Kick-off: six-axis motion platform

Our customers test vehicle equipment and train drivers in cockpit mock-ups. They want an electric six-axis parallel motion platform: a deck, carried by legs that work side by side, which moves a cockpit or a specimen in every direction. We expect to build 30 a year, to order. It is a middle-priced machine.

**Load.** 300 kg, with its centre of mass up to 500 mm above the deck. Customers drill the deck for their own fixings, so its top must be flat, with nothing standing proud.

**Motion.** From the working height, one axis at a time: 100 mm each way in surge and sway, 70 mm up and down, and 10 degrees each way in roll, pitch and yaw about the centre of the deck. Heave speed must reach 250 mm/s. Runs last up to eight hours.

**Site.** The floors have M24 anchors in three pairs, 120 degrees apart, on a 1,600 mm circle, with 314 mm between the two of a pair. Parked, the machine may cover 1.8 by 1.6 m, and its deck may be no higher than 900 mm, so that a driver can climb in from a step. The whole machine must weigh less than 300 kg. It stands indoors, in dust, at 10 to 35 °C.

**Supply.** Single-phase 220 V, 2.4 kW. The control cabinet stands apart and is a separate job; the platform must plug into it.

**Safety.** If the power fails or someone presses stop, the load must stay up. If a drive runs away at full speed, the legs must stop without metal striking metal.

**Service.** A technician must be able to change a leg on site with the payload on the deck and the base on its anchors. No cable may fit the wrong socket.

Processes and suppliers are open.

## Design

**What a leg must do**

The payload and a deck of about 39 kg make 339 kg, or 3,326 N. Six legs at about 50 degrees share that as 3,326 / 6 / sin 50.5° = 718 N each. The hard case is a tilted deck with the load's centre 500 mm up. I estimate 1,600 N in one leg for the worst mix of strokes, still to be tested, and size the continuous thrust above that, since runs last eight hours.

A crank and a fixed rod could replace each extending leg. Half of a 180 mm stroke at 1,600 N is 144 N m, which a 1.27 N m motor reaches only through 113:1. Six such gearboxes cost more than six ball screws and add backlash. I take screws.

**Geometry**

The anchors fix the feet. I put the lower joints 501 mm out and 242 mm apart in each pair, and the upper joints 518 mm out and 92 mm apart, turned 60 degrees from the feet. Parked, a leg is 575 mm between joints and the deck's top stands at 809 mm. The working height is 111.7 mm higher, at mid-stroke.

The longest demand is 10 degrees of roll about the deck's centre: legs from 586 to 746 mm. A stroke of 180 mm, from 575 to 755 mm, leaves about 10 mm at each end.

A motor in line with the screw is simpler, but it swaps a 50 mm belt stage for 144 mm of motor and 30 mm of shaft. The leg grows to 699 mm, and over the same plan the deck parks at about 960 mm, above the limit. So the motor lies beside the barrel and drives by belt.

**Thrust and speed**

A 400 W servo in a 60 mm frame gives 1.27 N m. Through 18 and 24 teeth and a 16 x 5 screw at 85 %, the rod gets 1.27 x 24/18 x 2π x 0.85 / 0.005 = 1,809 N. With equal pulleys it would get 1,357 N, too little. At 4,000 rpm the rod makes 250 mm/s. The drive's limit of 2.85 N m sets the peak at about 4,050 N.

The motor's spring-applied brake of 1.5 N m holds 1.5 x 24/18 x 2π / 0.005 = 2,513 N without counting friction, so the load stays up without power. A matched pair of 60 degree bearings, rated 11.6 kN, carries the screw. A peeled shim sets a 0.03 mm nip on its outer rings.

**Barrel and rod**

The nut must not turn, so the barrel needs an inner profile. A round steel tube would need a separate key. I extrude 6063, 50 mm outside and 44 mm inside, with six ribs: four take the end screws, one holds the slot for the limit switches and one takes the grease nipple and the vent. The same ribs stop the nut from turning. A year's barrels are only 180 x 0.299 = 54 m, but the die saves cutting ribs, screw holes and switch slot out of the solid. The bore is broached end to end, then anodised.

An acetal sleeve round the nut runs on the ribs, and a bronze bush in the front cap guides the 25 mm chromed rod. At full stroke their centres are only 66 mm apart. That is short, but a longer guide would lengthen the parked leg.

**Joints that lean a long way**

Parked, a lower joint already leans 32 degrees about its first pin, and over every mix of strokes this runs from 3 to 52 degrees. Ball-ended rod ends don't tilt that far. I use bought cardan crosses, 22 x 62, in milled C45 yokes whose ears are bevelled to pass each other. At peak thrust each trunnion sees 2,025 N at 7.5 mm from its shoulder: 2,025 x 7.5 / (π x 13³ / 32) = 70 MPa. A run into a buffer may bring 11 kN and so 191 MPa, which hardened steel also takes; at the lower buffer it may be more, which has to be worked out.

Two universal joints and a slide that can't turn leave the leg one freedom short. A second bearing pair in the rod's end lets the upper fork spin.

**Frames**

At 30 a year I want no casting patterns. The frames are laser-cut S235 plates that locate each other by tabs and slots, MIG-welded and painted. The deck is two 6 mm plates, 50 mm deep over all. Per millimetre of width, their bending stiffness is 2 x (6 x 22² + 6³/12) = 5,844 mm³, against 144 for one 12 mm plate of the same weight. The tabs end flush, their plug welds in the top are ground level and the mounts bolt on from below, so the top stays flat. Between its arms the deck narrows to 72 mm; its stiffness there is to be tested.

The base is a three-armed star, 70 mm deep, bolted to three feet with six M10 screws each. The feet stand at the anchors and carry the weight; the star ties them together and houses the cables. Each foot has two brackets with seats at 35 degrees, joined by three turned rods. Serrated washers bond feet and star electrically through the paint.

The belt case and its cover are milled from 6061 and the barrel's caps turned from it. 180 of each a year don't pay for a casting die.

**Running out of stroke**

A magnet in the piston trips a switch just past each end of the stroke, and the drive then stops the leg. I estimate that this needs 10.6 mm at the lower end, which is nearly all there is before the buffer. Behind it stands a polyurethane ring, 25 mm thick, 12 mm beyond the stroke. A leg at full speed brings an estimated 26 J, and 1,600 N of weight over 10 mm adds 16 J. The ring must take 42 J in 10 mm, and 13 mm is free before the swivel housing meets the front cap. That holds only if the motor no longer pushes: a drive that has run away adds up to 4,050 x 0.010 = 40.5 J. The limit switches therefore also cut the torque through a safety relay, past the drive's own control. It must close the brakes as well, or the leg would sink under its load; I make that relay a condition for the cabinet. The cut ends the quick stop too, so the lower ring may face 26 + 1,600 x (0.012 + 0.013) = 66 J of the 80 J I estimate it can take; its peak force, and how fast the relay must act at each end, have to be worked out. The upper ring starts 5 mm beyond the stroke. With no more than 42 J at the lower one, I expect less than 11 kN at either; at the upper end that puts 2,750 N on each M4 cap screw, or 313 MPa, which calls for grade 8.8 at least.

**Cables**

Each leg has a 7 mm power cable, a 5 mm encoder cable and two switch leads. A clip on the belt case holds them, and only the bow from there to the seat flexes, at a radius of 50 mm or more. They pass a slit grommet in the seat and plug in behind an 88 mm hand hole. From there a fixed harness runs through a bent conduit, the foot and the arm to sockets on the hub, where the cabinet plugs in; the switch leads pass a junction board in the arm on the way. Power, encoder and switch connectors differ in size, but uncoded they would still fit the same socket of another leg. So all are coded for their leg, in the bracket, on the hub and at the motor; only the switch sockets on the hub are coded for their foot. For the switches and at the motors, the code is the choice of poles left empty: where one half has no pin, the other's hole is blocked, and a wrong plug can't go in. The switches use six of eight poles, which gives 28 codes for nine sockets. The motor's power plug keeps earth in its own pole and uses five of the other six, which gives just the six codes needed; the encoder plug leaves at least four of its twelve empty. The motors are ordered with their sockets wired to suit, so each leg, a spare one too, is built for its place.

**Assembly and service**

The frames are welded and painted first, and the harness is drawn in with the base on trestles. Legs are built complete, set on their seats and tied in pairs by the upper mounts; then the deck comes down and is bolted from below. To change a leg, prop the deck at working height, undo four M6 screws at the swivel and retract the rod, then open the hand hole, pull three plugs, swing the leg aside and undo four M6 screws at the seat. The upper joint stays on the deck. Its own mount screws are reached only with the mount off the deck. To change that joint, free both legs of the mount at their swivels and undo its two M10 screws from below, with the deck still propped.

**Check against the brief**

The model doesn't yet have one change that I call for before release: its brakes are still on the motors.

- Load, 300 kg at 500 mm: met by estimate, 1,600 N against 1,809 N; to be tested.
- Surge and sway: met, 146 mm at the worst direction against 100 mm. Heave: met, 105 mm against 70 mm. Roll and pitch: met, 10 degrees with about 10 mm of stroke left at each end. Yaw: met, nearly 18 degrees against 10.
- Heave speed: met, 250 / 0.863 = 290 mm/s at 70 mm up, where it is slowest. At 250 mm/s the motors turn above their rated 3,000 rpm, so thrust there is to be tested.
- Eight-hour runs: up to 3,000 rpm, the continuous 1,809 N covers the estimated 1,600 N; screw life has to be worked out from the screw's load rating, then tested, as has the wear of the short guide.
- Anchors: met, 26 mm holes, 314 mm apart, on a 1,601 mm circle. Floor: met, the base is 1,601 by 1,394 mm, and the motor plugs add about 20 mm to the shorter side; 1,800 by 1,600 mm is allowed.
- Parked height: met, 809 mm of 900 mm. Mass: met, about 240 kg of 300 kg by estimate.
- Supply: met for heave, 339 x 9.81 x 0.25 / 0.85 = 980 W. All six motors at full output would take the whole 2.4 kW and leave nothing for losses, so the cabinet must cap their joint output; how low has to be worked out before release.
- Flat deck: met, with the plug welds at the tabs ground level; flatness after welding is to be tested.
- Holding without power: met at rest with the belts whole, 2,513 N against 1,600 N. Stopping from speed on the brakes alone is to be tested. Missed if a belt breaks: the brakes act through it, so its leg would be released. So before release each brake must move to the screw, with 1.5 x 24/18 = 2 N m to hold as much there, and close when the belt fails; what this adds to the leg's length and the parked height is still open.
- Runaway: missed so far. Until the relay acts, a faulty drive goes on pushing, so how fast it must act at each end and the lower ring's peak force have to be worked out, and then tested; the lower quick stop has hardly any spare distance and ends with that cut, so the buffer is the real safeguard.
- Dust and temperature: a double-lip wiper, sealed bearings and a closed belt case; to be tested.
- Leg change: met, by eight M6 screws and three plugs, with the payload on the propped deck. Connectors: met, by size between power, encoder and switches, and by coding between legs and feet.
- Price: not costed, so a middle price isn't shown; the costing must come before release.

design.py (build123d, millimetres) builds the pieces and their assembly, and ends with product, the parts list, where each made piece names the folder of its shop programs. Its other words: bodies: what moves as one, the first standing still; joins: how the copies of a body hold; joints: a tree, each at 0 in the pose drawn; loops: pins that close a linkage; couples: gears, screws, belts and cables; cables: drawn only; order: each copy with the way it comes from, and how far; show: about six seconds of the product at work; carries: the load of its use; yearly: how many are made in a year; spec: the ratings, loads, sizes and flows of such a product; drives: what moves each axis; tools: tool points with their payload; unit: two parts of one bought reducer or screw. Part 1 of 3:

FILE: design.py
"""Six-axis electric motion platform for 300 kg: a welded plate deck on six folded servo cylinders over a three-armed base."""
from math import copysign, cos, radians, sin, sqrt, tan

from build123d import *


# ------------------------------------------------------------------ plate work
PLATE, RIB, CHEEK, DECK_WEB = 6, 10, 12, 4  # thicknesses
SLOT_PLAY, SHOULDER = 0.4, 5  # a tab in its slot; how far a web runs on beside its tab
FIT, PRESS, LEAD = 0.04, 0.04, 0.5  # clearance taken off a pilot or a running shaft; interference; lead-in chamfer
CLEAR = {3: 3.4, 4: 4.5, 5: 5.5, 6: 6.6, 10: 11}
PITCH = {3: 0.5, 4: 0.7, 5: 0.8, 6: 1, 10: 1.5}
FINE = 1.5  # pitch of the sockets' threads, and of those from M20 to M26
THIRDS = (0, 120, 240)

# Star: the hub and three arms of the base. Along an arm, y runs outward.
STAR_Z, STAR_DEPTH = 10, 70  # heights
HUB_FLAT, ARM_HALF, ARM_END_HALF, ARM_END = 192, 93, 117, 575
FLARE_FROM, FLARE_TO = 290, 408
WINDOW_W, WINDOW_L, WINDOW_Y, WINDOW_R = 106, 166, 263, 27
ARM_WEB_FROM, ARM_TAB, ARM_TAB_Y = 135, 64, 257
WINDOW_TAB, CROSS_TAB, SPINE_TAB, SPINE_TAIL = 110, 52, 66, 36
HUB_WEB_Y, HUB_WEB_L, HUB_TAB = 155, 146, 100
# Sockets: thread, places and height on the hub; 220 V, 5 V and 24 V each have a size of their own
SOCKETS = {"Power socket": (20, (-27, 27), 24), "Signal socket": (16, (-54, 54), 47), "Switch socket": (12, (0,), 47)}
SOCKET_L, SOCKET_DEPTH, SOCKET_TAIL, LEAD_PLUG_L = 22, 12, 2, 38
EARTH_Z, EARTH_WASHER_T, CONTACT_T = 15, 0.7, 1  # the earth screw's height in the star, the serrated washers under it and under the frame bolts
BOLT_X, BOLT_Y, BOLT_PITCH = 66, 515, 33
ARM_PAD = (104, 104)

# Foot: its outline is three straight edges a side, each at a distance from the platform's centre.
FOOT_Z = STAR_Z + STAR_DEPTH + RIB
FOOT_SIDE, FOOT_REAR, FOOT_FRONT = (30, 565), (120, 641), (-52, -347)  # direction of the normal, distance
FOOT_CORNER_R, FOOT_SIDE_R, FOOT_BAY_R = 25, 30, 150
FOOT_SIDE_TAB, FOOT_REAR_TAB, FOOT_FRONT_TAB, FOOT_FRONT_L = 152, 80, 80, 160
SOLE_FROM = 530
NOSE_Y, NOSE_R, BEVEL_W, BEVEL_SLOPE, BEVEL_SWEEP, BEVEL_RUN = 589, 162, 14, 30, 44, 70
ANCHOR_X, ANCHOR_Y, ANCHOR_D, SLEEVE_D = 157, 785, 26, 34  # for M24 anchors

# Bracket: heights are above the foot.
BRACKET_X, BRACKET_W = 121, 102
APEX_Y, APEX_H, SEAT_SLOPE, BACK_SLOPE = 578, 155, 35, 50
SEAT_EDGE, SEAT_AT, SEAT_L, RECESS, CHEEK_R = 127, 63, 122, 2, 3
BACK_L, FRONT_L = 178, 82
TIES = ((572, 32), (603, 88), (621, 32))  # y, height
TIE_D, TIE_COLLAR_D, TIE_COLLAR_L, TIE_SPIGOT_D, TIE_SPIGOT_L = 26, 30, 20, 20, 10
ELBOW_D, ELBOW_WALL, ELBOW_R, ELBOW_X, ELBOW_Y, ELBOW_H = 22, 2.5, 28, 230, 644, 38
ELBOW_ARM, ELBOW_DROP, COLLAR_D, COLLAR_H = 62, 62, 28, 9
ENTRY_AT, ENTRY_L, ENTRY_W, BUNDLE_D = (44, -14), 32, 20, 14  # cable slot in the seat: the 18 plug passes beside all the other leads
GROMMET_L, GROMMET_LIP, GROMMET_SQUEEZE = 12, 2, 0.4  # in the seat and in the elbow's ends
HAND_AT, HAND_D, HAND_COVER_D, HAND_COVER_T, HAND_SCREW_R = (570, 62), 88, 110, 2, 49.5  # hand hole in the outer cheek
PANEL_Y, PANEL_W, PANEL_H = 612, 92, 70  # socket plate: with its sockets on, it passes the hand hole
PANEL_X = BRACKET_X + (BRACKET_W - PANEL_W) / 2
PANEL_TAB, PANEL_TAB_H, PANEL_FLOAT, PANEL_SCREW_H, PANEL_TAP = 38, 6, 1, 16, 10  # its tab floats in the slot, so that the screw draws it to the outer cheek
PANEL_HOLES = {"Power socket": (-28, 38), "Switch socket": (-10, 58), "Signal socket": (4, 38)}  # outward, height

# Deck
DECK_DEPTH = 50
DECK_TIP, DECK_HALF, DECK_CORNER_R, DECK_BAY_R = 555, 135, 50, 380
OVAL_W, OVAL_L, OVAL_Y = 130, 206, 382
OPENING_END, OPENING_BAY_R = 228, 452
DECK_SIDE_TAB, DECK_SIDE_Y, DECK_TIP_TAB, OVAL_SIDE_TAB, OVAL_END_TAB, OPENING_TAB = 204, 401, 168, 104, 28, 52
DECK_RIB_Y, DECK_RIB_TAB = 199, 370
UPPER_Y, UPPER_X = 518, 46  # upper joints
MOUNT_L, MOUNT_W, MOUNT_T, MOUNT_SLOPE, MOUNT_GRIP, MOUNT_SLOT = 160, 60, 26, 15, 8, (12, 11)
MOUNT_BOLT_Y, MOUNT_BOLT_PITCH, MOUNT_FLOOR, MOUNT_HEAD_D, MOUNT_DOWEL, DECK_PAD = -5, 24, 12, 18, 7, (50, 48)

# Universal joint
YOKE_H, FLANGE, FLANGE_T, FLANGE_R, FLANGE_BOLTS = 46, 62, 8, 5, 48
EAR_W, EAR_GAP, EAR_BEVEL = 36, 40, 6  # the bevels let the ears pass each other at every mix of strokes, also with the buffers squeezed
PILOT_D, PILOT_H, YOKE_BORE, DOWEL_D, DOWEL_L, DOWEL_X, DOWEL_SUNK, DOWEL_ROOM = 32, 2, 26, 5, 12, 25, 8, 5
CUP_D, CUP_OVER, CUP_FROM, SEAL_D = 22, 0.03, 15.5, 17  # cardan cross kit 22 x 62 with inside snap rings; the cups end flush with the ears
TRUNNION_D, TRUNNION_END, CROSS_ARM_D, CROSS_ARM, CROSS_HUB_D, CROSS_HUB_H = 13, 26.5, 15, 13.5, 22, 16  # short enough to tilt into the empty eyes
CROSS_BOSS_D, CROSS_BOSS_H, CROSS_TAP = 12, 16, 7  # for the grease nipple
SNAP_D, SNAP_T, SNAP_GROOVE, SNAP_GAP = 26, 1.2, 20, 19

# Cylinder: z runs from the lower joint along the leg, x toward the motor. It is drawn parked.
LEG, STROKE, SPARE_BELOW, SPARE_ABOVE = 575, 180, 12, 5  # the stroke, and the free travel beyond it to each buffer
NECK_D, NECK_L, NECK_BORE_L, NECK_BOLTS, NECK_SEAT, NECK_BOLT_L = 44, 50.5, 38, 13, 1.5, 25
CASE_FROM, CASE_TO, CASE_W, CASE_H, CASE_R, COVER_T = -31, 103, 68, 41, 2, 9
ROOM_FROM, ROOM_TO, ROOM_W, ROOM_H, ROOM_R, COVER_PILOT = -22.5, 95, 45, 30, 8.5, 2.5
COVER_BOLT_X, COVER_BOLT_PITCH, COVER_BOLT_Y, COVER_TAP = 21, 45, 56, 14
HEADS = {4: (8, 4.5), 5: (9.5, 5.5)}  # counterbores for cap screws: diameter, depth
CENTRES, TENSION = 67.3, 3  # belt 240-5M on 18 and 24 teeth; the motor's travel in its slots
PULLEYS = {"motor": (18, 27.5), "screw": (24, 37.1)}  # HTD 5M: teeth, outside diameter
PULLEY_RIM, PULLEY_RIM_T, PULLEY_W, BELT_W, BELT_T, SET_SCREW_L = 2.5, 1.5, 20, 15, 1.7, 4
MOTOR, MOTOR_PILOT, MOTOR_BOLTS, MOTOR_SHAFT, MOTOR_SHAFT_L = 60, 50, 49.5, 14, 30  # 60 frame: holes on a 70 circle
STATOR_L, BRAKE_L, ENCODER_L, ENCODER_W = 90, 26, 28, 54
MOTOR_FLANGE, MOTOR_RECESS, MOTOR_WINDOW, MOTOR_FLOOR = 10, 4, 38, 8
MOTOR_NUT, MOTOR_NUT_L, MOTOR_NUT_SLOT, MOTOR_NUT_RUN = 10, 30, 10.3, 4.5  # long nuts, captive in slots; each bears on 46 mm2, 140 MPa at 6.5 kN
PLUG_X, PLUG_OUT, PLUG_L = 35, 44, 40
PLUGS = {"Motor plug": (17, 102), "Encoder plug": (15, 131)}  # thread, height on the motor: neither fits the other's socket
BEARING_D, BEARING_BORE, BEARING_RING, PAIR_W, BEARING_SUNK = 32, 12, 20, 20, 8  # 760201 pair, 60 degrees, for ball screws
SHIM_T, NIP = 0.5, 0.03  # each seat's shim is peeled to suit the measured pair, so that the outer rings are nipped
SHOULDER_D, LOCKNUT_H, RING_RELIEF, BALLS_FROM = 18, 4, 1, 2.5  # locknut KM1; room beside the inner ring
BARREL_D, BARREL_BORE = 50, 44  # lands and ribs are broached to H8 from end to end
PORT_R, PORT_D, LOBE_R, LOBE_BLEND, BARREL_TAP = 21, 3.3, 3.6, 2, 17
SLOT_ANGLE, NIPPLE_ANGLE = -90, 90  # the ribs for the switch slot and for nipple and vent, both clear of the motor
GROOVE_X, GROOVE_D, GROOVE_MOUTH = 22.6, 4.2, 2.8  # C-slot for 4 mm switches
DROP_Z, DROP_L, DROP_W = 200, 30, 4.5  # where the slot is opened, so that a switch drops in
SWITCH_D, SWITCH_L, SWITCH_SCREW, SWITCH_BEYOND = 4, 24, 9, 6.5  # a switch trips just past the stroke, and stays open all the way to the buffer
SPIGOT_D, SPIGOT_H = 36, 2  # centres each cap in the barrel
NIPPLE_Z, VENT_Z, NIPPLE_THREAD_L, SPOT_D, SPOT_H = 264, 278, 5.5, 10, 0.6  # the piston's grease hole meets the nipple at full stroke
DRIVE_CAP_L, FRONT_CAP_L = 15, 20
# At full speed with 300 kg, in the worst mix of strokes, a leg brings 26 J and 1600 N of weight. The drive's quick stop halts it between lower switch and buffer.
# Buffers of polyurethane, 95 Shore A (E = 33 MPa). With no help from drive or brake the lower ring takes 42 J in 10, and has room for over 80 J in the 13 before metal meets.
# The upper ring takes 29 J in 7 of the 9 before the nut meets the tip ring. At these energies both peak under 11 kN, within the bearings' rating.
# The limit switches also cut the torque, which ends the quick stop: the lower ring may then face 66 J, and its peak force is still to be worked out.
BUFFER_D, BUFFER_BORE, BUFFER_T = 30, 18, 25
FRONT_BUFFER_D, FRONT_BUFFER_BORE, FRONT_BUFFER_T = 34, 26, 16
SCREW_D, SCREW_LEAD, SCREW_END, SCREW_L, TIP_D, TIP_L, TIP_RING_L = 16, 5, 50, 281, 10, 14, 10
NUT_D, NUT_L, NOSE_THREAD, NUT_NOSE = 30.2, 33, 26, 12  # 16 x 5 nut with an M26 x 1.5 nose
PISTON_L, PISTON_PLAY, MAGNET_D, MAGNET_L, MAGNET_R, MAGNET_ANGLE = 24, 0.5, 3, 15, 18, SLOT_ANGLE + 22.5  # the piston never touches the barrel; its N42 magnet is slender, so that its return field trips no switch
# Milled within 0.05, the sleeve has 0.22 to 0.36 of play across the broached and anodised bore, and 0.11 at least when it runs 30 K warm.
GUIDE_L, GUIDE_BORE, GUIDE_PLAY, GUIDE_R, GUIDE_SPREAD = 28, 30.3, 0.15, 18.5, 19  # acetal sleeve round the nut, 66 behind the bush at full stroke
GUIDE_PIN_D, GUIDE_PIN_L, GUIDE_TAP = 3, 12, 9
RING_D, RING_W, GREASE_D, AIR_D, NOTCH_D = 27, 3, 2.5, CLEAR[3], 4  # grease ring in the piston, its grease and air holes, notches in the rod
ROD_D, ROD_BORE, ROD_L, ROD_THREAD, ROD_THREAD_L, ROD_SHANK_L = 25, 18, 255, 24, 15, 18
ROD_GROUND, ROD_LEAD = 24.93, 1.5  # 25 f7 under 0.02 of hard chrome; the taper that leads it through bush and wiper
PLUG_THREAD, PLUG_THREAD_L, ROD_SOCKET_L, PLUG_COLLAR, PLUG_FLATS, PLUG_RELIEF = 20, 14, 18, 4, 22, (3.5, 17.6)
STUB_END = 4.8  # the swivel stub beyond its bearings
BUSH_D, BUSH_L, BUSH_PRESS, BUSH_BORE, BUSH_LEAD = 28, 14, 0.07, 25.06, 0.4  # the bore closes by 0.06 in its seat
WIPER_D, WIPER_T, WIPER_LAND_D, WIPER_LAND, WIPER_LIP, ROD_CLEAR = 31, 4, 27.5, 2, 24.6, 26  # closed groove to ISO 6195 C
SWIVEL_D, SWIVEL_L = 42, 25
CLIP_LOOP, CLIP_T = (11.4, 7.6), 3  # a 10 mm P-clip pulls oval round a leg's four cables and squeezes each; its band and lining hold them off the belt case
CLIP_OFF = CLIP_LOOP[1] / 2 + CLIP_T
CLIP_AT, CLIP_TILT, CLIP_W, CLIP_SCREW, CLIP_TAP = (-16, -CASE_W / 2 - CLIP_OFF, 35), 27, 12, 18, 7.5  # cable clip: centre above the case's underside, lean, reach of its screw

# Junction box in each arm's window
HOOD_PLAY, HOOD_H, HOOD_WALL, HOOD_DOME = 1, 62, 2.5, 20
GRIP_Y, GRIP_L, GRIP_T, GRIP_H, GRIP_BEAD = -45, 40, 4, 16, 7  # a fin to lift the hood by, under the deck
POST_AT, POST_D, WELL_D, POST_FLOOR, GATE = (45, -22), 12, 8, 3, (44, 74)
BOARD_W, BOARD_L, BOARD_T, BOARD_R, BOARD_HOLES, SPACER_H = 76, 90, 1.6, 3, (64, 78), 10
SWITCH_PLUGS, TRUNK_PLUG = ((-23, 26), (-8, 26), (8, 26), (23, 26)), (0, -26)  # on the board

# Heights along the leg
COVER_Z = YOKE_H + NECK_L - NECK_SEAT
CASE_Z = COVER_Z + COVER_T
CASE_TOP = CASE_Z + CASE_H
PULLEY_Z = CASE_Z + ROOM_H - 1 - PULLEY_W
BEARING_Z = CASE_TOP - BEARING_SUNK + SHIM_T
SPACER_L = BEARING_Z - PULLEY_Z - PULLEY_W
BARREL_Z = CASE_TOP + DRIVE_CAP_L
NUT_Z = BARREL_Z + SPIGOT_H + BUFFER_T + SPARE_BELOW
PISTON_Z = NUT_Z + NUT_L
BARREL_TOP = PISTON_Z + PISTON_L + STROKE + SPARE_ABOVE + FRONT_BUFFER_T + SPIGOT_H
BARREL_L = BARREL_TOP - BARREL_Z
ROD_Z = PISTON_Z + NUT_NOSE
SWIVEL_BEARING_Z = LEG - YOKE_H - PILOT_H - SHIM_T - PAIR_W
DRIVE_SEAT, SWIVEL_SEAT = SHIM_T + PAIR_W - NIP - BEARING_SUNK, PILOT_H + SHIM_T + PAIR_W - NIP  # depths for shim and outer rings
PLUG_NECK = SWIVEL_BEARING_Z - ROD_Z - ROD_L  # from the rod's end to the swivel bearings
TIE_L = 2 * (BRACKET_X - BRACKET_W / 2 - CHEEK)
ON_Z = (Align.CENTER, Align.CENTER, Align.MIN)


# ------------------------------------------------------------------ geometry
def polar(r, angle):
    return Vector(r * cos(radians(angle)), r * sin(radians(angle)))


def meet(a, b):
    """Where two straight edges cross; each is the direction of its normal and its distance from the origin."""
    m, n = polar(1, a[0]), polar(1, b[0])
    across = m.X * n.Y - m.Y * n.X
    return Vector((a[1] * n.Y - b[1] * m.Y) / across, (b[1] * m.X - a[1] * n.X) / across)


def left(v):
    return Vector(-v.X, v.Y, v.Z)


def square(pitch, x=0):
    return [(x + i * pitch / 2, j * pitch / 2) for i, j in ((1, 1), (-1, 1), (-1, -1), (1, -1))]


def nearest(items, point):
    return items.sort_by_distance(point)[0]


FOOT_BAY, FOOT_CORNER, FOOT_SHOULDER = meet(FOOT_REAR, (0, 0)), meet(FOOT_REAR, FOOT_SIDE), meet(FOOT_SIDE, FOOT_FRONT)
FOOT_BOLTS = [(i * BOLT_X / 2, BOLT_Y + j * BOLT_PITCH) for i in (-1, 1) for j in (-1, 0, 1)]
AIR_HOLES, GUIDE_SCREWS, GUIDE_PINS = ([polar(GUIDE_R, turn + k * GUIDE_SPREAD) for turn in (0, 180)] for k in (-1, 0, 1))
HAND_SCREWS = [polar(HAND_SCREW_R, 90 + turn) for turn in THIRDS]
PORTS = [polar(PORT_R, 45 + 90 * k) for k in range(4)]
COVER_BOLTS = [(COVER_BOLT_X + i * COVER_BOLT_PITCH, j * COVER_BOLT_Y / 2) for j in (-1, 1) for i in (-1, 0, 1)]
MOUNT_Y = UPPER_Y + YOKE_H * sin(radians(MOUNT_SLOPE))
DECK_PAD_HOLES = [(0, j * MOUNT_BOLT_PITCH / 2) for j in (-1, 1)]
MOUNT_BOLTS, MOUNT_DOWELS = [(x, y + MOUNT_BOLT_Y) for x, y in DECK_PAD_HOLES], [(i * UPPER_X, 0) for i in (-1, 1)]
HOOD_POSTS = [(i * POST_AT[0], POST_AT[1]) for i in (-1, 1)]
BOARD_POSTS = [(i * BOARD_HOLES[0] / 2, j * BOARD_HOLES[1] / 2) for i in (-1, 1) for j in (-1, 1)]
APEX, UP_SEAT, OFF_SEAT = Vector(APEX_Y, APEX_H), polar(1, SEAT_SLOPE), polar(1, SEAT_SLOPE + 90)  # in the cheek's plane
DOWN_BACK, OFF_BACK = polar(1, -BACK_SLOPE), polar(1, 90 - BACK_SLOPE)


def edge_web(edge, corner, along):
    """A web that lies flush under a straight edge of the foot, that far from a corner: both sides."""
    at = corner + polar(along, edge[0] + 90) - polar(PLATE / 2, edge[0])
    return [(at, edge[0] + 90), (left(at), 90 - edge[0])]


def both(x, y):
    return [(Vector(x, y), 90), (Vector(-x, y), 90)]


# Webs: tab length, thickness, and the middle and direction of each copy in one third of its frame.
DECK_WEBS = {
    "Deck side web": (DECK_SIDE_TAB, DECK_WEB, both(DECK_HALF - DECK_WEB / 2, DECK_SIDE_Y)),
    "Deck tip web": (DECK_TIP_TAB, DECK_WEB, [(Vector(0, DECK_TIP - DECK_WEB / 2), 0)]),
    "Oval side web": (OVAL_SIDE_TAB, DECK_WEB, both((OVAL_W + DECK_WEB) / 2, OVAL_Y)),
    "Oval end web": (OVAL_END_TAB, DECK_WEB, [(Vector(0, OVAL_Y + j * (OVAL_L + DECK_WEB) / 2), 0) for j in (-1, 1)]),
    "Opening web": (OPENING_TAB, DECK_WEB, [(Vector(0, OPENING_END + DECK_WEB / 2), 0)]),
    "Deck rib": (DECK_RIB_TAB, PLATE, [(Vector(0, -DECK_RIB_Y), 0)]),
}
STAR_WEBS = {
    "Arm web": (ARM_TAB, RIB, both(ARM_HALF - RIB / 2, ARM_TAB_Y)),
    "Window web": (WINDOW_TAB, RIB, both((WINDOW_W + RIB) / 2, WINDOW_Y)),
    "Cross rib": (CROSS_TAB, RIB, [(Vector(0, WINDOW_Y + (WINDOW_L + RIB) / 2), 0)]),
    "Spine rib": (SPINE_TAB, RIB, [(Vector(0, WINDOW_Y + WINDOW_L / 2 + RIB + SPINE_TAB / 2), 90)]),
}
HUB_WEBS = {"Hub web": (HUB_TAB, RIB, [(Vector(0, -HUB_WEB_Y), 180)])}
PANEL_WEBS = {"Socket plate": (PANEL_TAB + 2 * PANEL_FLOAT, RIB, [(Vector(PANEL_X, PANEL_Y), 0), (Vector(-PANEL_X, PANEL_Y), 180)])}
FOOT_WEBS = {
    "Foot side web": (FOOT_SIDE_TAB, PLATE, edge_web(FOOT_SIDE, FOOT_CORNER, -FOOT_CORNER_R - 2 - FOOT_SIDE_TAB / 2)),
    "Foot rear web": (FOOT_REAR_TAB, PLATE, edge_web(FOOT_REAR, FOOT_CORNER, FOOT_CORNER_R + 1 + FOOT_REAR_TAB / 2)),
}
FRONT_WEBS = {"Foot front web": (FOOT_FRONT_TAB, PLATE, edge_web(FOOT_FRONT, FOOT_SHOULDER, -FOOT_SIDE_R - FOOT_FRONT_L / 2))}


# ------------------------------------------------------------------ features
def boss(d, z0, z1, mode=Mode.ADD):
    with Locations((0, 0, z0)):
        Cylinder(d / 2, z1 - z0, align=ON_Z, mode=mode)


def bore(d, z0, z1):
    boss(d, z0, z1, Mode.SUBTRACT)


def drilled(d, depth):
    """A blind hole down from z = 0, with the point of a 140 degree drill."""
    bore(d, -depth, 0)
    point = d / 2 / tan(radians(70))
    with Locations((0, 0, -depth - point)):
        Cone(0, d / 2, point, align=ON_Z, mode=Mode.SUBTRACT)


def tap_drill_depth(d, depth):
    return depth + 3.5 * PITCH[d]


def tapped(d, depth):
    """A blind thread down from z = 0."""
    drilled(d - PITCH[d], tap_drill_depth(d, depth))
    bore(d, -depth, 0)


def lead_in(part, *rims, size=LEAD):
    """Chamfers the round edges about z, each given as diameter and height."""
    rounds = [e for e in part.edges().filter_by(GeomType.CIRCLE) if abs(e.arc_center.X) + abs(e.arc_center.Y) < 0.01]
    chamfer([e for e in rounds if any(abs(2 * e.radius - d) + abs(e.arc_center.Z - z) < 0.01 for d, z in rims)], size)


def mouth(d, size=LEAD):
    """The lead-in of a bore that goes down from z = 0."""
    with Locations((0, 0, -size)):
        Cone(d / 2, d / 2 + size, size, align=ON_Z, mode=Mode.SUBTRACT)


def slots(webs, turns=(0,)):
    """Cuts the notches and slots of a table of webs into the sketch."""
    for tab, thick, copies in webs.values():
        with Locations(*[Rot(Z=turn) * Pos(at) * Rot(Z=angle) for turn in turns for at, angle in copies]):
            Rectangle(tab + SLOT_PLAY, thick + SLOT_PLAY, mode=Mode.SUBTRACT)


def web(table, name, depth, before=SHOULDER, after=SHOULDER, top=PLATE, top_tab=True, holes=()):
    """A web, lying flat: it stands between two plates on its shoulders, and its tabs end flush with them."""
    tab, thick, _ = table[name]
    with BuildPart() as part:
        with BuildSketch():
            with Locations((-tab / 2 - before, PLATE)):
                Rectangle(before + tab + after, depth - PLATE - top, align=Align.MIN)
            Rectangle(tab, depth if top_tab else depth - top, align=(Align.CENTER, Align.MIN))
            for d, x, y in holes:
                with Locations((x, y)):
                    Circle(d / 2, mode=Mode.SUBTRACT)
        extrude(amount=thick)
    return part.part


def ring(d, inner, length):
    with BuildPart() as part:
        with BuildSketch():
            Circle(d / 2)
            Circle(inner / 2, mode=Mode.SUBTRACT)
        extrude(amount=length)
    return part.part


def strip(length, width, thick):
    with BuildPart() as part:
        with BuildSketch():
            Rectangle(length, width)
        extrude(amount=thick)
    return part.part


# ------------------------------------------------------------------ deck
def in_arms(points, y=0):
    return [Vector(px, py + y).rotate(Axis.Z, turn) for turn in THIRDS for px, py in points]


def deck_plan():
    bay = DECK_HALF / sin(radians(60))
    bay_centre = bay + DECK_BAY_R / sin(radians(60))
    third = [Vector(DECK_HALF, DECK_TIP), Vector(-DECK_HALF, DECK_TIP), polar(bay, 150)]
    with BuildSketch() as opening:
        RegularPolygon(2 * OPENING_END, 3, rotation=30)
        with PolarLocations(bay_centre, 3, start_angle=30):
            Circle(OPENING_BAY_R, mode=Mode.SUBTRACT)
        fillet([v for v in opening.vertices() if Vector(v).length > OPENING_END], DECK_CORNER_R)
    with BuildSketch() as plan:
        Polygon(*[p.rotate(Axis.Z, turn) for turn in THIRDS for p in third], align=None)
        fillet([v for v in plan.vertices() if Vector(v).length > DECK_TIP], DECK_CORNER_R)
        fillet([v for v in plan.vertices() if Vector(v).length < DECK_TIP / 2], DECK_BAY_R)
        add(opening.sketch, mode=Mode.SUBTRACT)
        with PolarLocations(OVAL_Y, 3, start_angle=90):
            RectangleRounded(OVAL_L, OVAL_W, DECK_CORNER_R, mode=Mode.SUBTRACT)
        slots(DECK_WEBS, THIRDS)
    return plan.sketch


def make_deck_top():
    plan = deck_plan()
    with BuildPart() as part:
        extrude(plan, PLATE)
    return part.part


def make_deck_bottom():  # holes for the upper mounts
    plan = deck_plan()
    with BuildPart() as part:
        extrude(plan, PLATE)
        for d, places in ((CLEAR[10], MOUNT_BOLTS), (DOWEL_D + 0.1, MOUNT_DOWELS)):
            with Locations(*in_arms(places, MOUNT_Y)):
                bore(d, 0, PLATE)
    return part.part


def pad(size, holes):
    """A nut plate, tapped M10."""
    with BuildPart() as part:
        with BuildSketch():
            RectangleRounded(*size, PLATE)
        extrude(amount=CHEEK)
        with Locations(*holes):
            bore(10, 0, CHEEK)
    return part.part


def make_deck_pad():
    return pad(DECK_PAD, DECK_PAD_HOLES)


def make_deck_side_web():
    return web(DECK_WEBS, "Deck side web", DECK_DEPTH)


def make_deck_tip_web():
    return web(DECK_WEBS, "Deck tip web", DECK_DEPTH)


def make_oval_side_web():
    return web(DECK_WEBS, "Oval side web", DECK_DEPTH)


def make_oval_end_web():
    return web(DECK_WEBS, "Oval end web", DECK_DEPTH)


def make_opening_web():
    return web(DECK_WEBS, "Opening web", DECK_DEPTH)


def make_deck_rib():
    return web(DECK_WEBS, "Deck rib", DECK_DEPTH)


MOUNT_FACE = Pos(0, 0, -MOUNT_T) * Rot(X=180 - MOUNT_SLOPE)  # z points away from the metal
MOUNT_SEATS = [MOUNT_FACE * Pos(i * UPPER_X, 0) * Rot(Z=90) for i in (-1, 1)]
MOUNT_SLOTS = [(x, y * (1 + MOUNT_SLOT[0] / FLANGE_BOLTS)) for i in (-1, 1) for x, y in square(FLANGE_BOLTS, i * UPPER_X)]


def make_upper_mount():
    """A wedge under each tip of the deck that seats two yokes; their screws go in from the deck's side, with the heads in open slots."""
    rise = MOUNT_W / 2 * tan(radians(MOUNT_SLOPE))
    with BuildPart() as part:
        with BuildSketch(Plane.YZ):
            Polygon((-MOUNT_W / 2, 0), (-MOUNT_W / 2, rise - MOUNT_T), (MOUNT_W / 2, -rise - MOUNT_T), (MOUNT_W / 2, 0), align=None)
        extrude(amount=MOUNT_L / 2, both=True)
        with Locations(*MOUNT_SEATS):
            bore(PILOT_D, -PILOT_H - 1, 0)
            mouth(PILOT_D)
            with Locations(*square(FLANGE_BOLTS)):
                bore(CLEAR[6], -MOUNT_GRIP, 0)
            with Locations((DOWEL_X, 0)):
                drilled(DOWEL_D + 0.1, DOWEL_ROOM)
        with BuildSketch(Plane(MOUNT_FACE).offset(-MOUNT_GRIP)):
            with Locations(*MOUNT_SLOTS):
                SlotCenterToCenter(*MOUNT_SLOT, rotation=90)
        extrude(amount=-2 * MOUNT_T, mode=Mode.SUBTRACT)
        with Locations(*MOUNT_BOLTS):
            bore(CLEAR[10], -MOUNT_FLOOR, 0)
            bore(MOUNT_HEAD_D, -2 * MOUNT_T, -MOUNT_FLOOR)
        with Locations(*MOUNT_DOWELS):
            drilled(DOWEL_D, MOUNT_DOWEL)
    return part.part


# ------------------------------------------------------------------ star
def star_outline():
    root = meet((0, ARM_HALF), (30, HUB_FLAT))
    flare = ARM_END_HALF - ARM_HALF
    radius = ((FLARE_TO - FLARE_FROM) ** 2 + flare**2) / (2 * flare)
    with BuildSketch() as arm:
        with BuildLine():
            Polyline((0, 0), polar(HUB_FLAT, 30), root, (ARM_HALF, FLARE_FROM))
            RadiusArc((ARM_HALF, FLARE_FROM), (ARM_END_HALF, FLARE_TO), radius)
            Polyline((ARM_END_HALF, FLARE_TO), (ARM_END_HALF, ARM_END), (0, ARM_END), (0, 0))
        make_face()
        mirror(about=Plane.YZ)
    with BuildSketch() as plan:
        with PolarLocations(0, 3):
            add(arm.sketch)
    return plan.sketch


def make_star_top():
    outline = star_outline()
    with BuildPart() as part:
        with BuildSketch():
            add(outline)
            with PolarLocations(WINDOW_Y, 3, start_angle=90):
                RectangleRounded(WINDOW_L, WINDOW_W, WINDOW_R, mode=Mode.SUBTRACT)
            slots(STAR_WEBS, THIRDS)
            with Locations(*in_arms(FOOT_BOLTS)):
                Circle(CLEAR[10] / 2, mode=Mode.SUBTRACT)
        extrude(amount=PLATE)
    return part.part


def make_star_bottom():
    outline = star_outline()
    with BuildPart() as part:
        with BuildSketch():
            add(outline)
            slots(STAR_WEBS | HUB_WEBS, THIRDS)
            RegularPolygon(HUB_WEB_Y - 55, 6, major_radius=False, mode=Mode.SUBTRACT)  # hand hole for the sockets
        extrude(amount=PLATE)
        with Locations(*in_arms(HOOD_POSTS, WINDOW_Y)):
            bore(4, 0, PLATE)
        with Locations(*in_arms(BOARD_POSTS, WINDOW_Y)):
            bore(3, 0, PLATE)
    return part.part


def make_arm_web():
    return web(STAR_WEBS, "Arm web", STAR_DEPTH, ARM_TAB_Y - ARM_TAB / 2 - ARM_WEB_FROM, ARM_END - SHOULDER - ARM_TAB_Y - ARM_TAB / 2)


def make_window_web():
    return web(STAR_WEBS, "Window web", STAR_DEPTH)


def make_cross_rib():
    return web(STAR_WEBS, "Cross rib", STAR_DEPTH)


def make_spine_rib():
    return web(STAR_WEBS, "Spine rib", STAR_DEPTH, 0, SPINE_TAIL)


HUB_HOLES = [(d, x, z) for d, places, z in SOCKETS.values() for x in places] + [(6, 0, EARTH_Z)]


def make_hub_web(holes=HUB_HOLES):
    """Carries the five sockets of two legs and an earth screw."""
    run = (HUB_WEB_L - HUB_TAB) / 2
    return web(HUB_WEBS, "Hub web", STAR_DEPTH, run, run, top_tab=False, holes=holes)


PAD_HOLES = [(x, y - BOLT_Y) for x, y in FOOT_BOLTS]


def make_arm_pad():
    return pad(ARM_PAD, PAD_HOLES)


# ------------------------------------------------------------------ feet
def foot_outline():
    front = meet(FOOT_FRONT, (90, SOLE_FROM))
    half = [front, FOOT_SHOULDER, FOOT_CORNER]
    with BuildSketch() as plan:
        Polygon(*half, FOOT_BAY, *map(left, half[::-1]), align=None)
        for corner, radius in ((FOOT_SHOULDER, FOOT_SIDE_R), (FOOT_CORNER, FOOT_CORNER_R)):
            fillet([nearest(plan.vertices(), p) for p in (corner, left(corner))], radius)
        fillet(nearest(plan.vertices(), FOOT_BAY), FOOT_BAY_R)
    return plan.sketch


def nose_bevel():
    """What the bevel takes off the nose: round it, then running out along both tangents."""
    slope = tan(radians(BEVEL_SLOPE))
    with BuildPart() as cut:
        with BuildSketch(Plane.XZ.rotated((0, 0, -90 - BEVEL_SWEEP))):
            Polygon((NOSE_R - BEVEL_W - 1, RIB + slope), (NOSE_R + 1, RIB - (BEVEL_W + 1) * slope), (NOSE_R + 1, RIB + slope), align=None)
        revolve(axis=Axis.Z, revolution_arc=2 * BEVEL_SWEEP)
        for end in [f for f in cut.faces().filter_by(GeomType.PLANE) if len(f.edges()) == 3]:
            extrude(end, BEVEL_RUN)
    return cut.part


def make_foot_plate():
    outline, bevel = foot_outline(), nose_bevel()
    with BuildPart() as part:
        with BuildSketch():
            add(outline)
            with Locations((0, NOSE_Y)):
                Circle(NOSE_R)
            slots(FOOT_WEBS | PANEL_WEBS)
            for d, places in ((ANCHOR_D, ((ANCHOR_X, ANCHOR_Y), (-ANCHOR_X, ANCHOR_Y))), (CLEAR[10], FOOT_BOLTS), (ELBOW_D + 0.4, ((ELBOW_X, ELBOW_Y), (-ELBOW_X, ELBOW_Y)))):
                with Locations(*places):
                    Circle(d / 2, mode=Mode.SUBTRACT)
        extrude(amount=RIB)
        with Locations((0, NOSE_Y)):
            add(bevel, mode=Mode.SUBTRACT)
    return part.part


def make_foot_sole():
    outline = foot_outline()
    with BuildPart() as part:
        with BuildSketch():
            add(outline)
            slots(FOOT_WEBS | FRONT_WEBS)
            with Locations((ANCHOR_X, ANCHOR_Y), (-ANCHOR_X, ANCHOR_Y)):
                Circle(ANCHOR_D / 2, mode=Mode.SUBTRACT)
            with Locations((0, ELBOW_Y + 6)):
                RectangleRounded(2 * BRACKET_X, 110, 30, mode=Mode.SUBTRACT)  # hand hole for the cables
        extrude(amount=PLATE)
    return part.part


def make_foot_side_web():
    return web(FOOT_WEBS, "Foot side web", FOOT_Z, top=RIB)


def make_foot_rear_web():
    return web(FOOT_WEBS, "Foot rear web", FOOT_Z, top=RIB)


def make_foot_front_web():
    run = (FOOT_FRONT_L - FOOT_FRONT_TAB) / 2
    return web(FRONT_WEBS, "Foot front web", FOOT_Z, run, run, top=RIB, top_tab=False)


SLEEVE_L = FOOT_Z - RIB - PLATE


def make_anchor_sleeve():
    return ring(SLEEVE_D, ANCHOR_D, SLEEVE_L)


def cheek(holes, drillings=()):
    """A bracket's side: x runs outward along the arm, y up from the foot."""
    brow = APEX - UP_SEAT * SEAT_EDGE
    toe, heel = brow - OFF_SEAT * (brow.Y / OFF_SEAT.Y), APEX + DOWN_BACK * ((APEX_H - CHEEK_R) / -DOWN_BACK.Y)
    with BuildPart() as part:
        with BuildSketch() as side:
            Polygon(toe, (heel.X, 0), heel, APEX, brow, align=None)
            fillet([nearest(side.vertices(), p) for p in (APEX, brow)], CHEEK_R)
            for d, at in holes:
                with Locations(at):
                    Circle(d / 2, mode=Mode.SUBTRACT)
        extrude(amount=CHEEK)
        for d, at in drillings:
            with Locations(at):
                bore(d, 0, CHEEK)
    return part.part


def make_inner_cheek():
    return cheek([(TIE_SPIGOT_D + 0.3, at) for at in TIES])


HAND_THREADS = [Vector(HAND_AT) + at for at in HAND_SCREWS]


def make_outer_cheek():
    return cheek([(ELBOW_D + 0.4, (ELBOW_Y, ELBOW_H)), (HAND_D, HAND_AT)], [(4, at) for at in HAND_THREADS] + [(CLEAR[5], (PANEL_Y, PANEL_SCREW_H))])


def make_hand_cover():
    with BuildPart() as part:
        with BuildSketch():
            Circle(HAND_COVER_D / 2)
            with Locations(*HAND_SCREWS):
                Circle(CLEAR[4] / 2, mode=Mode.SUBTRACT)
        extrude(amount=HAND_COVER_T)
    return part.part


PANEL_THREADS = [(SOCKETS[name][0], x, h) for name, (x, h) in PANEL_HOLES.items()]
PANEL_EDGE = Pos(PANEL_W / 2, PANEL_SCREW_H, RIB / 2) * Rot(Y=90)  # where its screw goes in


def make_socket_plate():
    """A leg's cables plug in here. It stands with its tab in the foot plate, held by one screw through the outer cheek, and comes out by the hand hole to be wired or inspected."""
    with BuildPart() as part:
        with BuildSketch() as face:
            Rectangle(PANEL_W, PANEL_H, align=(Align.CENTER, Align.MIN))
            Rectangle(PANEL_TAB, PANEL_TAB_H, align=(Align.CENTER, Align.MAX))
            fillet(face.vertices().group_by(Axis.Y)[-1], CHEEK_R)
            chamfer(face.vertices().group_by(Axis.Y)[0], 2 * LEAD)
        extrude(amount=RIB)
        for d, x, y in PANEL_THREADS:
            with Locations((x, y)):
                bore(d, 0, RIB)
        with Locations(PANEL_EDGE):
            tapped(5, PANEL_TAP)
    return part.part


def make_seat():
    """The sloping plate of a bracket; z = 0 is the face that the yoke stands on."""
    with BuildPart() as part:
        with BuildSketch():
            Rectangle(SEAT_L, BRACKET_W)
        extrude(amount=-CHEEK)
        bore(PILOT_D, -CHEEK, 0)
        mouth(PILOT_D)
        with Locations(*square(FLANGE_BOLTS)):
            bore(6, -CHEEK, 0)
        with Locations((DOWEL_X, 0)):
            drilled(DOWEL_D + 0.1, DOWEL_ROOM)
        with BuildSketch():
            with Locations(ENTRY_AT):
                SlotOverall(ENTRY_L, ENTRY_W, rotation=90)
        extrude(amount=-CHEEK, mode=Mode.SUBTRACT)
        chamfer(nearest(part.faces().sort_by(Axis.Z)[-1].inner_wires(), ENTRY_AT).edges(), LEAD)
    return part.part


def make_bracket_back():
    return strip(BACK_L, BRACKET_W, PLATE)


def make_bracket_front():
    return strip(FRONT_L, BRACKET_W, PLATE)


def make_tie_rod():
    end = TIE_L / 2 + TIE_SPIGOT_L
    with BuildPart() as part:
        boss(TIE_D, 0, TIE_L / 2)
        boss(TIE_COLLAR_D, TIE_L / 2 - TIE_COLLAR_L, TIE_L / 2)
        boss(TIE_SPIGOT_D, 0, end)
        lead_in(part, (TIE_SPIGOT_D, end), size=2 * LEAD)
        mirror(about=Plane.XY)
    return part.part


def make_elbow():
    """Cable conduit from the bracket down into the foot; the origin is where its two axes cross."""
    with BuildPart() as part:
        with BuildLine(Plane.XZ):
            FilletPolyline((-ELBOW_ARM, 0), (0, 0), (0, -ELBOW_DROP), radius=ELBOW_R)
        with BuildSketch(Plane.YZ.offset(-ELBOW_ARM)):
            Circle(ELBOW_D / 2)
            Circle(ELBOW_D / 2 - ELBOW_WALL, mode=Mode.SUBTRACT)
        sweep()
    return part.part


def make_elbow_collar():
    with BuildPart() as part:
        boss(COLLAR_D, 0, COLLAR_H)
        bore(ELBOW_D + 0.4, 0, COLLAR_H)
        lead_in(part, (COLLAR_D, COLLAR_H), (ELBOW_D + 0.4, COLLAR_H))
    return part.part


# ------------------------------------------------------------------ universal joints
def ear_plan(side):
    """An ear as seen along the yoke's axis, anticlockwise, with its inner edges bevelled."""
    inner, outer, half = EAR_GAP / 2, FLANGE / 2, EAR_W / 2
    edge = [(outer, half), (inner + EAR_BEVEL, half), (inner, half - EAR_BEVEL)]
    return [(side * x, side * y) for x, y in edge + [(x, -y) for x, y in edge[::-1]]]


def yoke(hole):
    """The origin is the joint's centre, the pins lie along x, and the flange is toward +z."""
    with BuildPart() as part:
        with BuildSketch(Plane.YZ):
            Circle(EAR_W / 2)
            Rectangle(EAR_W, YOKE_H - FLANGE_T, align=(Align.CENTER, Align.MIN))
            Circle(CUP_D / 2, mode=Mode.SUBTRACT)
        extrude(amount=FLANGE / 2, both=True)
        with BuildSketch():
            Rectangle(FLANGE, EAR_W)
            for side in (1, -1):
                Polygon(*ear_plan(side), align=None, mode=Mode.SUBTRACT)
        extrude(amount=YOKE_H, both=True, mode=Mode.SUBTRACT)
        with Locations(*[Rot(Y=turn) * Pos(0, 0, FLANGE / 2) for turn in (90, -90)]):
            mouth(CUP_D)
        with BuildSketch(Plane.XY.offset(YOKE_H)):
            RectangleRounded(FLANGE, FLANGE, FLANGE_R)
        extrude(amount=-FLANGE_T)
        boss(PILOT_D - FIT, YOKE_H, YOKE_H + PILOT_H)
        lead_in(part, (PILOT_D - FIT, YOKE_H + PILOT_H))
        bore(YOKE_BORE, YOKE_H - FLANGE_T, YOKE_H + PILOT_H)
        with Locations(*square(FLANGE_BOLTS)):
            bore(hole, YOKE_H - FLANGE_T, YOKE_H)
        with Locations((DOWEL_X, 0, YOKE_H)):  # blind, so that the dowel is captive
            drilled(DOWEL_D - 0.2, DOWEL_SUNK + 1)
            bore(DOWEL_D, -DOWEL_SUNK, 0)
    return part.part


def make_yoke():
    return yoke(CLEAR[6])


def make_upper_yoke():  # tapped M6, so that the upper joint is bolted in as a whole
    return yoke(6)


PIN_WAYS = [Rot(Y=90), Rot(Y=-90), Rot(X=-90), Rot(X=90)]  # z along +x, -x, +y, -y


def make_cross():  # hardened and ground, and drilled from the nipple to each trunnion's end
    with BuildPart() as part:
        boss(CROSS_HUB_D, -CROSS_HUB_H / 2, CROSS_HUB_H / 2)
        boss(CROSS_BOSS_D, 0, CROSS_BOSS_H)
        with Locations(*PIN_WAYS[::2]):
            boss(CROSS_ARM_D, -CROSS_ARM, CROSS_ARM)
            boss(TRUNNION_D, -TRUNNION_END, TRUNNION_END)
        bore(6, CROSS_BOSS_H - CROSS_TAP, CROSS_BOSS_H)
    return part.part


def make_joint_nipple():
    """Angled 90 degrees: its head points along x."""
    with BuildPart() as part:
        boss(6, -NIPPLE_THREAD_L, 0)
        hexagon(9, 0, 13)
        with Locations(Pos(0, 0, 9) * PIN_WAYS[0]):
            boss(4.5, 0, 10)
            boss(6.5, 9, 13)
    return part.part


def make_needle_cup():
    """Along z from the joint's centre: the seal on the cross's shoulder, the needles, and a floor whose thrust pad bears on the trunnion's end."""
    with BuildPart() as part:
        boss(SEAL_D, CROSS_ARM + FIT, CUP_FROM)
        boss(CUP_D + CUP_OVER, CUP_FROM, FLANGE / 2)
        lead_in(part, (CUP_D + CUP_OVER, CUP_FROM), (CUP_D + CUP_OVER, FLANGE / 2))
        bore(CUP_D + 1, EAR_GAP / 2 - SNAP_T, EAR_GAP / 2)
        boss(SNAP_GROOVE, EAR_GAP / 2 - SNAP_T, EAR_GAP / 2)
        bore(TRUNNION_D + FIT, 0, TRUNNION_END + FIT / 2)
    return part.part


def make_snap_ring():  # open toward +x
    with BuildPart() as part:
        with BuildSketch():
            Circle(SNAP_D / 2)
            Circle(SNAP_GROOVE / 2, mode=Mode.SUBTRACT)
            Rectangle(SNAP_D, SNAP_GAP, align=(Align.MIN, Align.CENTER), mode=Mode.SUBTRACT)
        extrude(amount=SNAP_T)
    return part.part


def yoke_flange(part, d, length, depth):
    """A square flange on z = 0 that takes a yoke, with a round body and a bore for the yoke's pilot."""
    Box(FLANGE, FLANGE, FLANGE_T, align=ON_Z)
    fillet(part.edges().filter_by(Axis.Z), FLANGE_R)
    boss(d, 0, length)
    bore(PILOT_D, 0, depth)
    lead_in(part, (PILOT_D, 0), (d, length))
    with Locations(*square(FLANGE_BOLTS)):
        bore(CLEAR[6], 0, FLANGE_T)
    with Locations(Pos(DOWEL_X, 0) * Rot(X=180)):
        drilled(DOWEL_D + 0.1, DOWEL_ROOM)


def make_neck():
    with BuildPart() as part:
        yoke_flange(part, NECK_D - FIT, NECK_L, NECK_BORE_L)
        with Locations(*square(NECK_BOLTS)):
            bore(CLEAR[5], NECK_BORE_L, NECK_L)
    return part.part


def make_swivel_housing():
    with BuildPart() as part:
        yoke_flange(part, SWIVEL_D, SWIVEL_L, SWIVEL_SEAT)
        bore(YOKE_BORE, 0, SWIVEL_L)
    return part.part


# ------------------------------------------------------------------ cylinder
def case_outline():
    with BuildSketch() as plan:
        with Locations(((CASE_FROM + CASE_TO) / 2, 0)):
            RectangleRounded(CASE_TO - CASE_FROM, CASE_W, CASE_R)
    return plan.sketch


def belt_room(play=0):
    with BuildSketch() as plan:
        with Locations(((ROOM_FROM + ROOM_TO) / 2, 0)):
            RectangleRounded(ROOM_TO - ROOM_FROM - 2 * play, ROOM_W - 2 * play, ROOM_R - play)
    return plan.sketch


CLIP_PLACE = Pos(CLIP_AT) * Rot(Y=CLIP_TILT)  # on the belt case; the cables leave along -z
CLIP_SEAT = CLIP_PLACE * Pos(CLIP_SCREW, CLIP_OFF) * Rot(X=90)


def make_belt_case():
    outline, room = case_outline(), belt_room()
    with BuildPart() as part:
        extrude(outline, CASE_H)
        extrude(room, ROOM_H, mode=Mode.SUBTRACT)
        chamfer(part.faces().sort_by(Axis.Z)[0].inner_wires()[0].edges(), LEAD)
        bore(YOKE_BORE, ROOM_H, CASE_H)
        bore(BEARING_D, CASE_H - BEARING_SUNK, CASE_H)
        lead_in(part, (BEARING_D, CASE_H))
        with Locations(*PORTS):
            bore(CLEAR[4], ROOM_H, CASE_H)
            bore(HEADS[4][0], ROOM_H, ROOM_H + HEADS[4][1])
        for places, run, width, z, depth in (([(CENTRES, 0)], TENSION, MOTOR_PILOT + 0.2, CASE_H, -MOTOR_RECESS),
                                             ([(CENTRES, 0)], TENSION, MOTOR_WINDOW, ROOM_H, CASE_H),
                                             (square(MOTOR_BOLTS, CENTRES), TENSION, CLEAR[5], CASE_H, -MOTOR_FLOOR),
                                             (square(MOTOR_BOLTS, CENTRES), MOTOR_NUT_RUN, MOTOR_NUT_SLOT, 0, CASE_H - MOTOR_FLOOR)):
            with BuildSketch(Plane.XY.offset(z)):
                with Locations(*places):
                    SlotCenterToCenter(run, width)
            extrude(amount=depth, mode=Mode.SUBTRACT)
        with Locations(*[Pos(at) * Rot(X=180) for at in COVER_BOLTS]):
            tapped(5, COVER_TAP)
        with Locations(CLIP_SEAT):
            tapped(4, CLIP_TAP)
    return part.part


def make_belt_cover():
    outline, pilot = case_outline(), belt_room(0.1)
    with BuildPart() as part:
        extrude(outline, COVER_T)
        extrude(pilot, COVER_T + COVER_PILOT)
        chamfer(part.edges().group_by(Axis.Z)[-1], LEAD)
        bore(NECK_D, 0, NECK_SEAT)
        with Locations(*square(NECK_BOLTS)):
            bore(5, 0, COVER_T + COVER_PILOT)
        with Locations(*COVER_BOLTS):
            bore(CLEAR[5], 0, COVER_T)
            bore(HEADS[5][0], 0, HEADS[5][1])
    return part.part


def barrel_room(play=0):
    """The barrel's bore between its six ribs; with play, the outline of what runs in it."""
    with BuildSketch() as plan:
        Circle(BARREL_BORE / 2 - play)
        with Locations(*PORTS, polar(PORT_R, SLOT_ANGLE), polar(PORT_R, NIPPLE_ANGLE)):
            Circle(LOBE_R + play, mode=Mode.SUBTRACT)
        fillet(plan.vertices(), LOBE_BLEND - play)
    return plan.sketch


SLOT_SIDE = Rot(Z=SLOT_ANGLE)  # x points out of the switch slot


def barrel_section(stock=0):
    """With stock, the profile as it is extruded, before its bore is sized."""
    room = barrel_room(stock)
    with BuildSketch() as plan:
        Circle(BARREL_D / 2)
        add(room, mode=Mode.SUBTRACT)
        with Locations(*PORTS):
            Circle(PORT_D / 2, mode=Mode.SUBTRACT)
        with Locations(SLOT_SIDE * Pos(GROOVE_X, 0)):
            Circle(GROOVE_D / 2, mode=Mode.SUBTRACT)
            Rectangle(GROOVE_D, GROOVE_MOUTH, align=(Align.MIN, Align.CENTER), mode=Mode.SUBTRACT)
    return plan.sketch


NIPPLE_SEATS = [Rot(Z=NIPPLE_ANGLE) * Pos(BARREL_D / 2 - SPOT_H, 0, z) * Rot(Y=90) for z in (NIPPLE_Z, VENT_Z)]
NIPPLE_WALL = BARREL_D / 2 - SPOT_H - PORT_R + LOBE_R  # 7, so that a stock thread ends inside the rib

def make_barrel():
    section = barrel_section()
    with BuildPart() as part:
        extrude(section, BARREL_L)
        chamfer(part.faces().sort_by(Axis.Z)[0].inner_wires().sort_by(SortBy.LENGTH)[-1].edges(), LEAD)
        with Locations(Pos(0, 0, BARREL_L), Rot(X=180)):
            bore(SPIGOT_D, -SPIGOT_H - 1, 0)
            with Locations(*PORTS):
                bore(4, -BARREL_TAP, 0)
        with Locations(*NIPPLE_SEATS):
            bore(SPOT_D, 0, SPOT_H)
            bore(5, -NIPPLE_WALL - 1, 0)
        with BuildSketch(Plane(SLOT_SIDE * Pos(GROOVE_X, 0, DROP_Z) * Rot(Y=90))):
            SlotOverall(DROP_L, DROP_W)
        extrude(amount=GROOVE_D, mode=Mode.SUBTRACT)
    return part.part


def cap(part, length):
    """A cap on z = 0 with its spigot toward the barrel."""
    boss(BARREL_D, 0, length)
    boss(SPIGOT_D - FIT, length, length + SPIGOT_H)
    lead_in(part, (SPIGOT_D - FIT, length + SPIGOT_H))
    with Locations(*PORTS):
        bore(CLEAR[4], 0, length)


def make_drive_cap():
    with BuildPart() as part:
        cap(part, DRIVE_CAP_L)
        bore(BEARING_D, 0, DRIVE_SEAT)
        bore(YOKE_BORE, 0, DRIVE_SEAT + RING_RELIEF)
        bore(BUFFER_BORE, 0, DRIVE_CAP_L + SPIGOT_H)
        lead_in(part, (BEARING_D, 0))
    return part.part


def make_front_cap():
    top = FRONT_CAP_L + SPIGOT_H
    with BuildPart() as part:
        cap(part, FRONT_CAP_L)
        bore(ROD_CLEAR, 0, top)
        bore(BUSH_D, top - BUSH_L, top)
        bore(WIPER_LAND_D, 0, WIPER_LAND)
        bore(WIPER_D, WIPER_LAND, WIPER_LAND + WIPER_T)
        lead_in(part, (BUSH_D, top), (WIPER_LAND_D, 0), (BARREL_D, 0))
        with BuildSketch():  # the screws' heads lie below the face
            with PolarLocations(BARREL_D / 2, len(PORTS), start_angle=45):
                SlotCenterToCenter(BARREL_D - 2 * PORT_R, HEADS[4][0])
        extrude(amount=HEADS[4][1], mode=Mode.SUBTRACT)
    return part.part


def make_rod_bush():
    with BuildPart() as part:
        boss(BUSH_D + BUSH_PRESS, 0, BUSH_L)
        bore(BUSH_BORE, 0, BUSH_L)
        lead_in(part, *[(d, z) for d in (BUSH_D + BUSH_PRESS, BUSH_BORE) for z in (0, BUSH_L)], size=BUSH_LEAD)
    return part.part


def make_buffer():
    return ring(BUFFER_D, BUFFER_BORE, BUFFER_T)


def make_front_buffer():
    return ring(FRONT_BUFFER_D, FRONT_BUFFER_BORE, FRONT_BUFFER_T)


def make_piston():
    """The nut screws in from below and the rod from above, until they butt inside the grease ring."""
    outline = barrel_room(PISTON_PLAY)
    with BuildPart() as part:
        extrude(outline, PISTON_L)
        chamfer(part.edges().group_by(Axis.Z)[-1], LEAD)
        bore(NOSE_THREAD, 0, NUT_NOSE)
        bore(ROD_THREAD, NUT_NOSE, PISTON_L)
        bore(RING_D, NUT_NOSE - RING_W / 2, NUT_NOSE + RING_W / 2)
        with Locations(Rot(Z=NIPPLE_ANGLE) * Pos(0, 0, NUT_NOSE) * Rot(Y=90)):
            bore(GREASE_D, 0, BARREL_BORE / 2)
        with Locations(*AIR_HOLES):
            bore(AIR_D, 0, PISTON_L)
        with Locations(Pos(polar(MAGNET_R, MAGNET_ANGLE)) * Rot(X=180)):
            drilled(MAGNET_D + 0.1, MAGNET_L)
        with Locations(*[Pos(at) * Rot(X=180) for at in GUIDE_SCREWS]):
            tapped(3, GUIDE_TAP)
        with Locations(*[Pos(at) * Rot(X=180) for at in GUIDE_PINS]):
            drilled(GUIDE_PIN_D - 0.1, GUIDE_PIN_L / 2 + 1)
            bore(GUIDE_PIN_D, -GUIDE_PIN_L / 2, 0)
    return part.part


def make_guide_sleeve():
    """Runs on the barrel's lands and ribs: it takes the rod's side load, and through two dowels the screw's torque."""
    outline = barrel_room(GUIDE_PLAY)
    with BuildPart() as part:
        extrude(outline, GUIDE_L)
        chamfer(part.edges().group_by(Axis.Z)[-1], LEAD)
        bore(GUIDE_BORE, 0, GUIDE_L)
        lead_in(part, (GUIDE_BORE, GUIDE_L))
        with Locations(*GUIDE_SCREWS, *AIR_HOLES):
            bore(CLEAR[3], 0, GUIDE_L)
        with Locations(*[Pos(at) * Pos(0, 0, GUIDE_L) for at in GUIDE_PINS]):
            drilled(GUIDE_PIN_D + 0.05, GUIDE_PIN_L / 2 + 1)
    return part.part


def make_rod():
    with BuildPart() as part:
        boss(ROD_THREAD, 0, ROD_SHANK_L)
        boss(ROD_GROUND, ROD_SHANK_L, ROD_L - ROD_LEAD)
        with Locations((0, 0, ROD_L - ROD_LEAD)):
            Cone(ROD_GROUND / 2, ROD_GROUND / 2 - LEAD, ROD_LEAD, align=ON_Z)
        bore(ROD_BORE, 0, ROD_L)
        bore(PLUG_THREAD, ROD_L - ROD_SOCKET_L, ROD_L)
        lead_in(part, (ROD_THREAD, 0), size=2 * LEAD)
        with Locations(*PIN_WAYS):  # four notches let the grease through to the screw, however the thread leaves the rod turned
            bore(NOTCH_D, 0, ROD_D)
    return part.part


def make_rod_plug():
    """Closes the rod and carries the swivel's inner rings; z = 0 bears on the rod's end."""
    end = PLUG_NECK + PAIR_W + STUB_END
    with BuildPart() as part:
        boss(PLUG_THREAD, -PLUG_THREAD_L, -PLUG_RELIEF[0])
        boss(PLUG_RELIEF[1], -PLUG_RELIEF[0], 0)
        boss(ROD_D - 0.2, 0, PLUG_COLLAR)
        boss(SHOULDER_D, 0, PLUG_NECK)
        boss(BEARING_BORE, 0, end)
        lead_in(part, (PLUG_THREAD, -PLUG_THREAD_L), size=2 * LEAD)
        lead_in(part, (BEARING_BORE, end), (ROD_D - 0.2, PLUG_COLLAR))
        with Locations(*[(0, j * PLUG_FLATS) for j in (-1, 1)]):  # spanner flats
            Box(ROD_D, PLUG_FLATS, PLUG_COLLAR, align=ON_Z, mode=Mode.SUBTRACT)
    return part.part


def make_tip_ring():
    with BuildPart() as part:
        boss(ROD_BORE - 0.4, 0, TIP_RING_L)
        bore(TIP_D + 0.1, 0, TIP_RING_L)
        lead_in(part, (ROD_BORE - 0.4, TIP_RING_L), (TIP_D + 0.1, TIP_RING_L))
    return part.part


def make_pulley_spacer():
    with BuildPart() as part:
        boss(SHOULDER_D, 0, SPACER_L)
        bore(BEARING_BORE + 0.2, 0, SPACER_L)
        lead_in(part, (SHOULDER_D, SPACER_L), (BEARING_BORE + 0.2, SPACER_L), size=0.3)
    return part.part


# ------------------------------------------------------------------ junction box
HOOD_GATES = [Pos(i * GATE[0], GATE[1]) * Rot(Z=-i * 45) for i in (-1, 1)] + [Pos(0, -WINDOW_L / 2)]


def dome(wall=0):
    with BuildPart() as part:
        with BuildSketch():
            RectangleRounded(WINDOW_W - 2 * (HOOD_PLAY + wall), WINDOW_L - 2 * (HOOD_PLAY + wall), WINDOW_R - HOOD_PLAY - wall)
        extrude(amount=HOOD_H - wall)
        fillet(part.edges().group_by(Axis.Z)[-1], HOOD_DOME - wall)
    return part.part


def make_hood():
    skin, room = dome(), dome(HOOD_WALL)
    with BuildPart() as part:
        add(skin)
        add(room, mode=Mode.SUBTRACT)
        with BuildSketch():  # two posts for the screws
            with Locations(*[(x + x / POST_AT[0] * POST_D / 2, y) for x, y in HOOD_POSTS]):
                SlotCenterToCenter(POST_D, POST_D)
        extrude(amount=HOOD_H)
        with Locations(*HOOD_POSTS):
            bore(WELL_D, POST_FLOOR, HOOD_H)
            bore(CLEAR[4], 0, POST_FLOOR)
        add(skin, mode=Mode.INTERSECT)
        with Locations(*HOOD_GATES):  # ways for the leads
            Box(12, 12, 38, align=ON_Z, mode=Mode.SUBTRACT)
        with BuildSketch(Plane.YZ):
            with Locations((GRIP_Y, HOOD_H)):
                Rectangle(GRIP_T, GRIP_H, align=(Align.CENTER, Align.MIN))
            with Locations((GRIP_Y, HOOD_H + GRIP_H)):
                Circle(GRIP_BEAD / 2)
        extrude(amount=GRIP_L / 2, both=True)
    return part.part
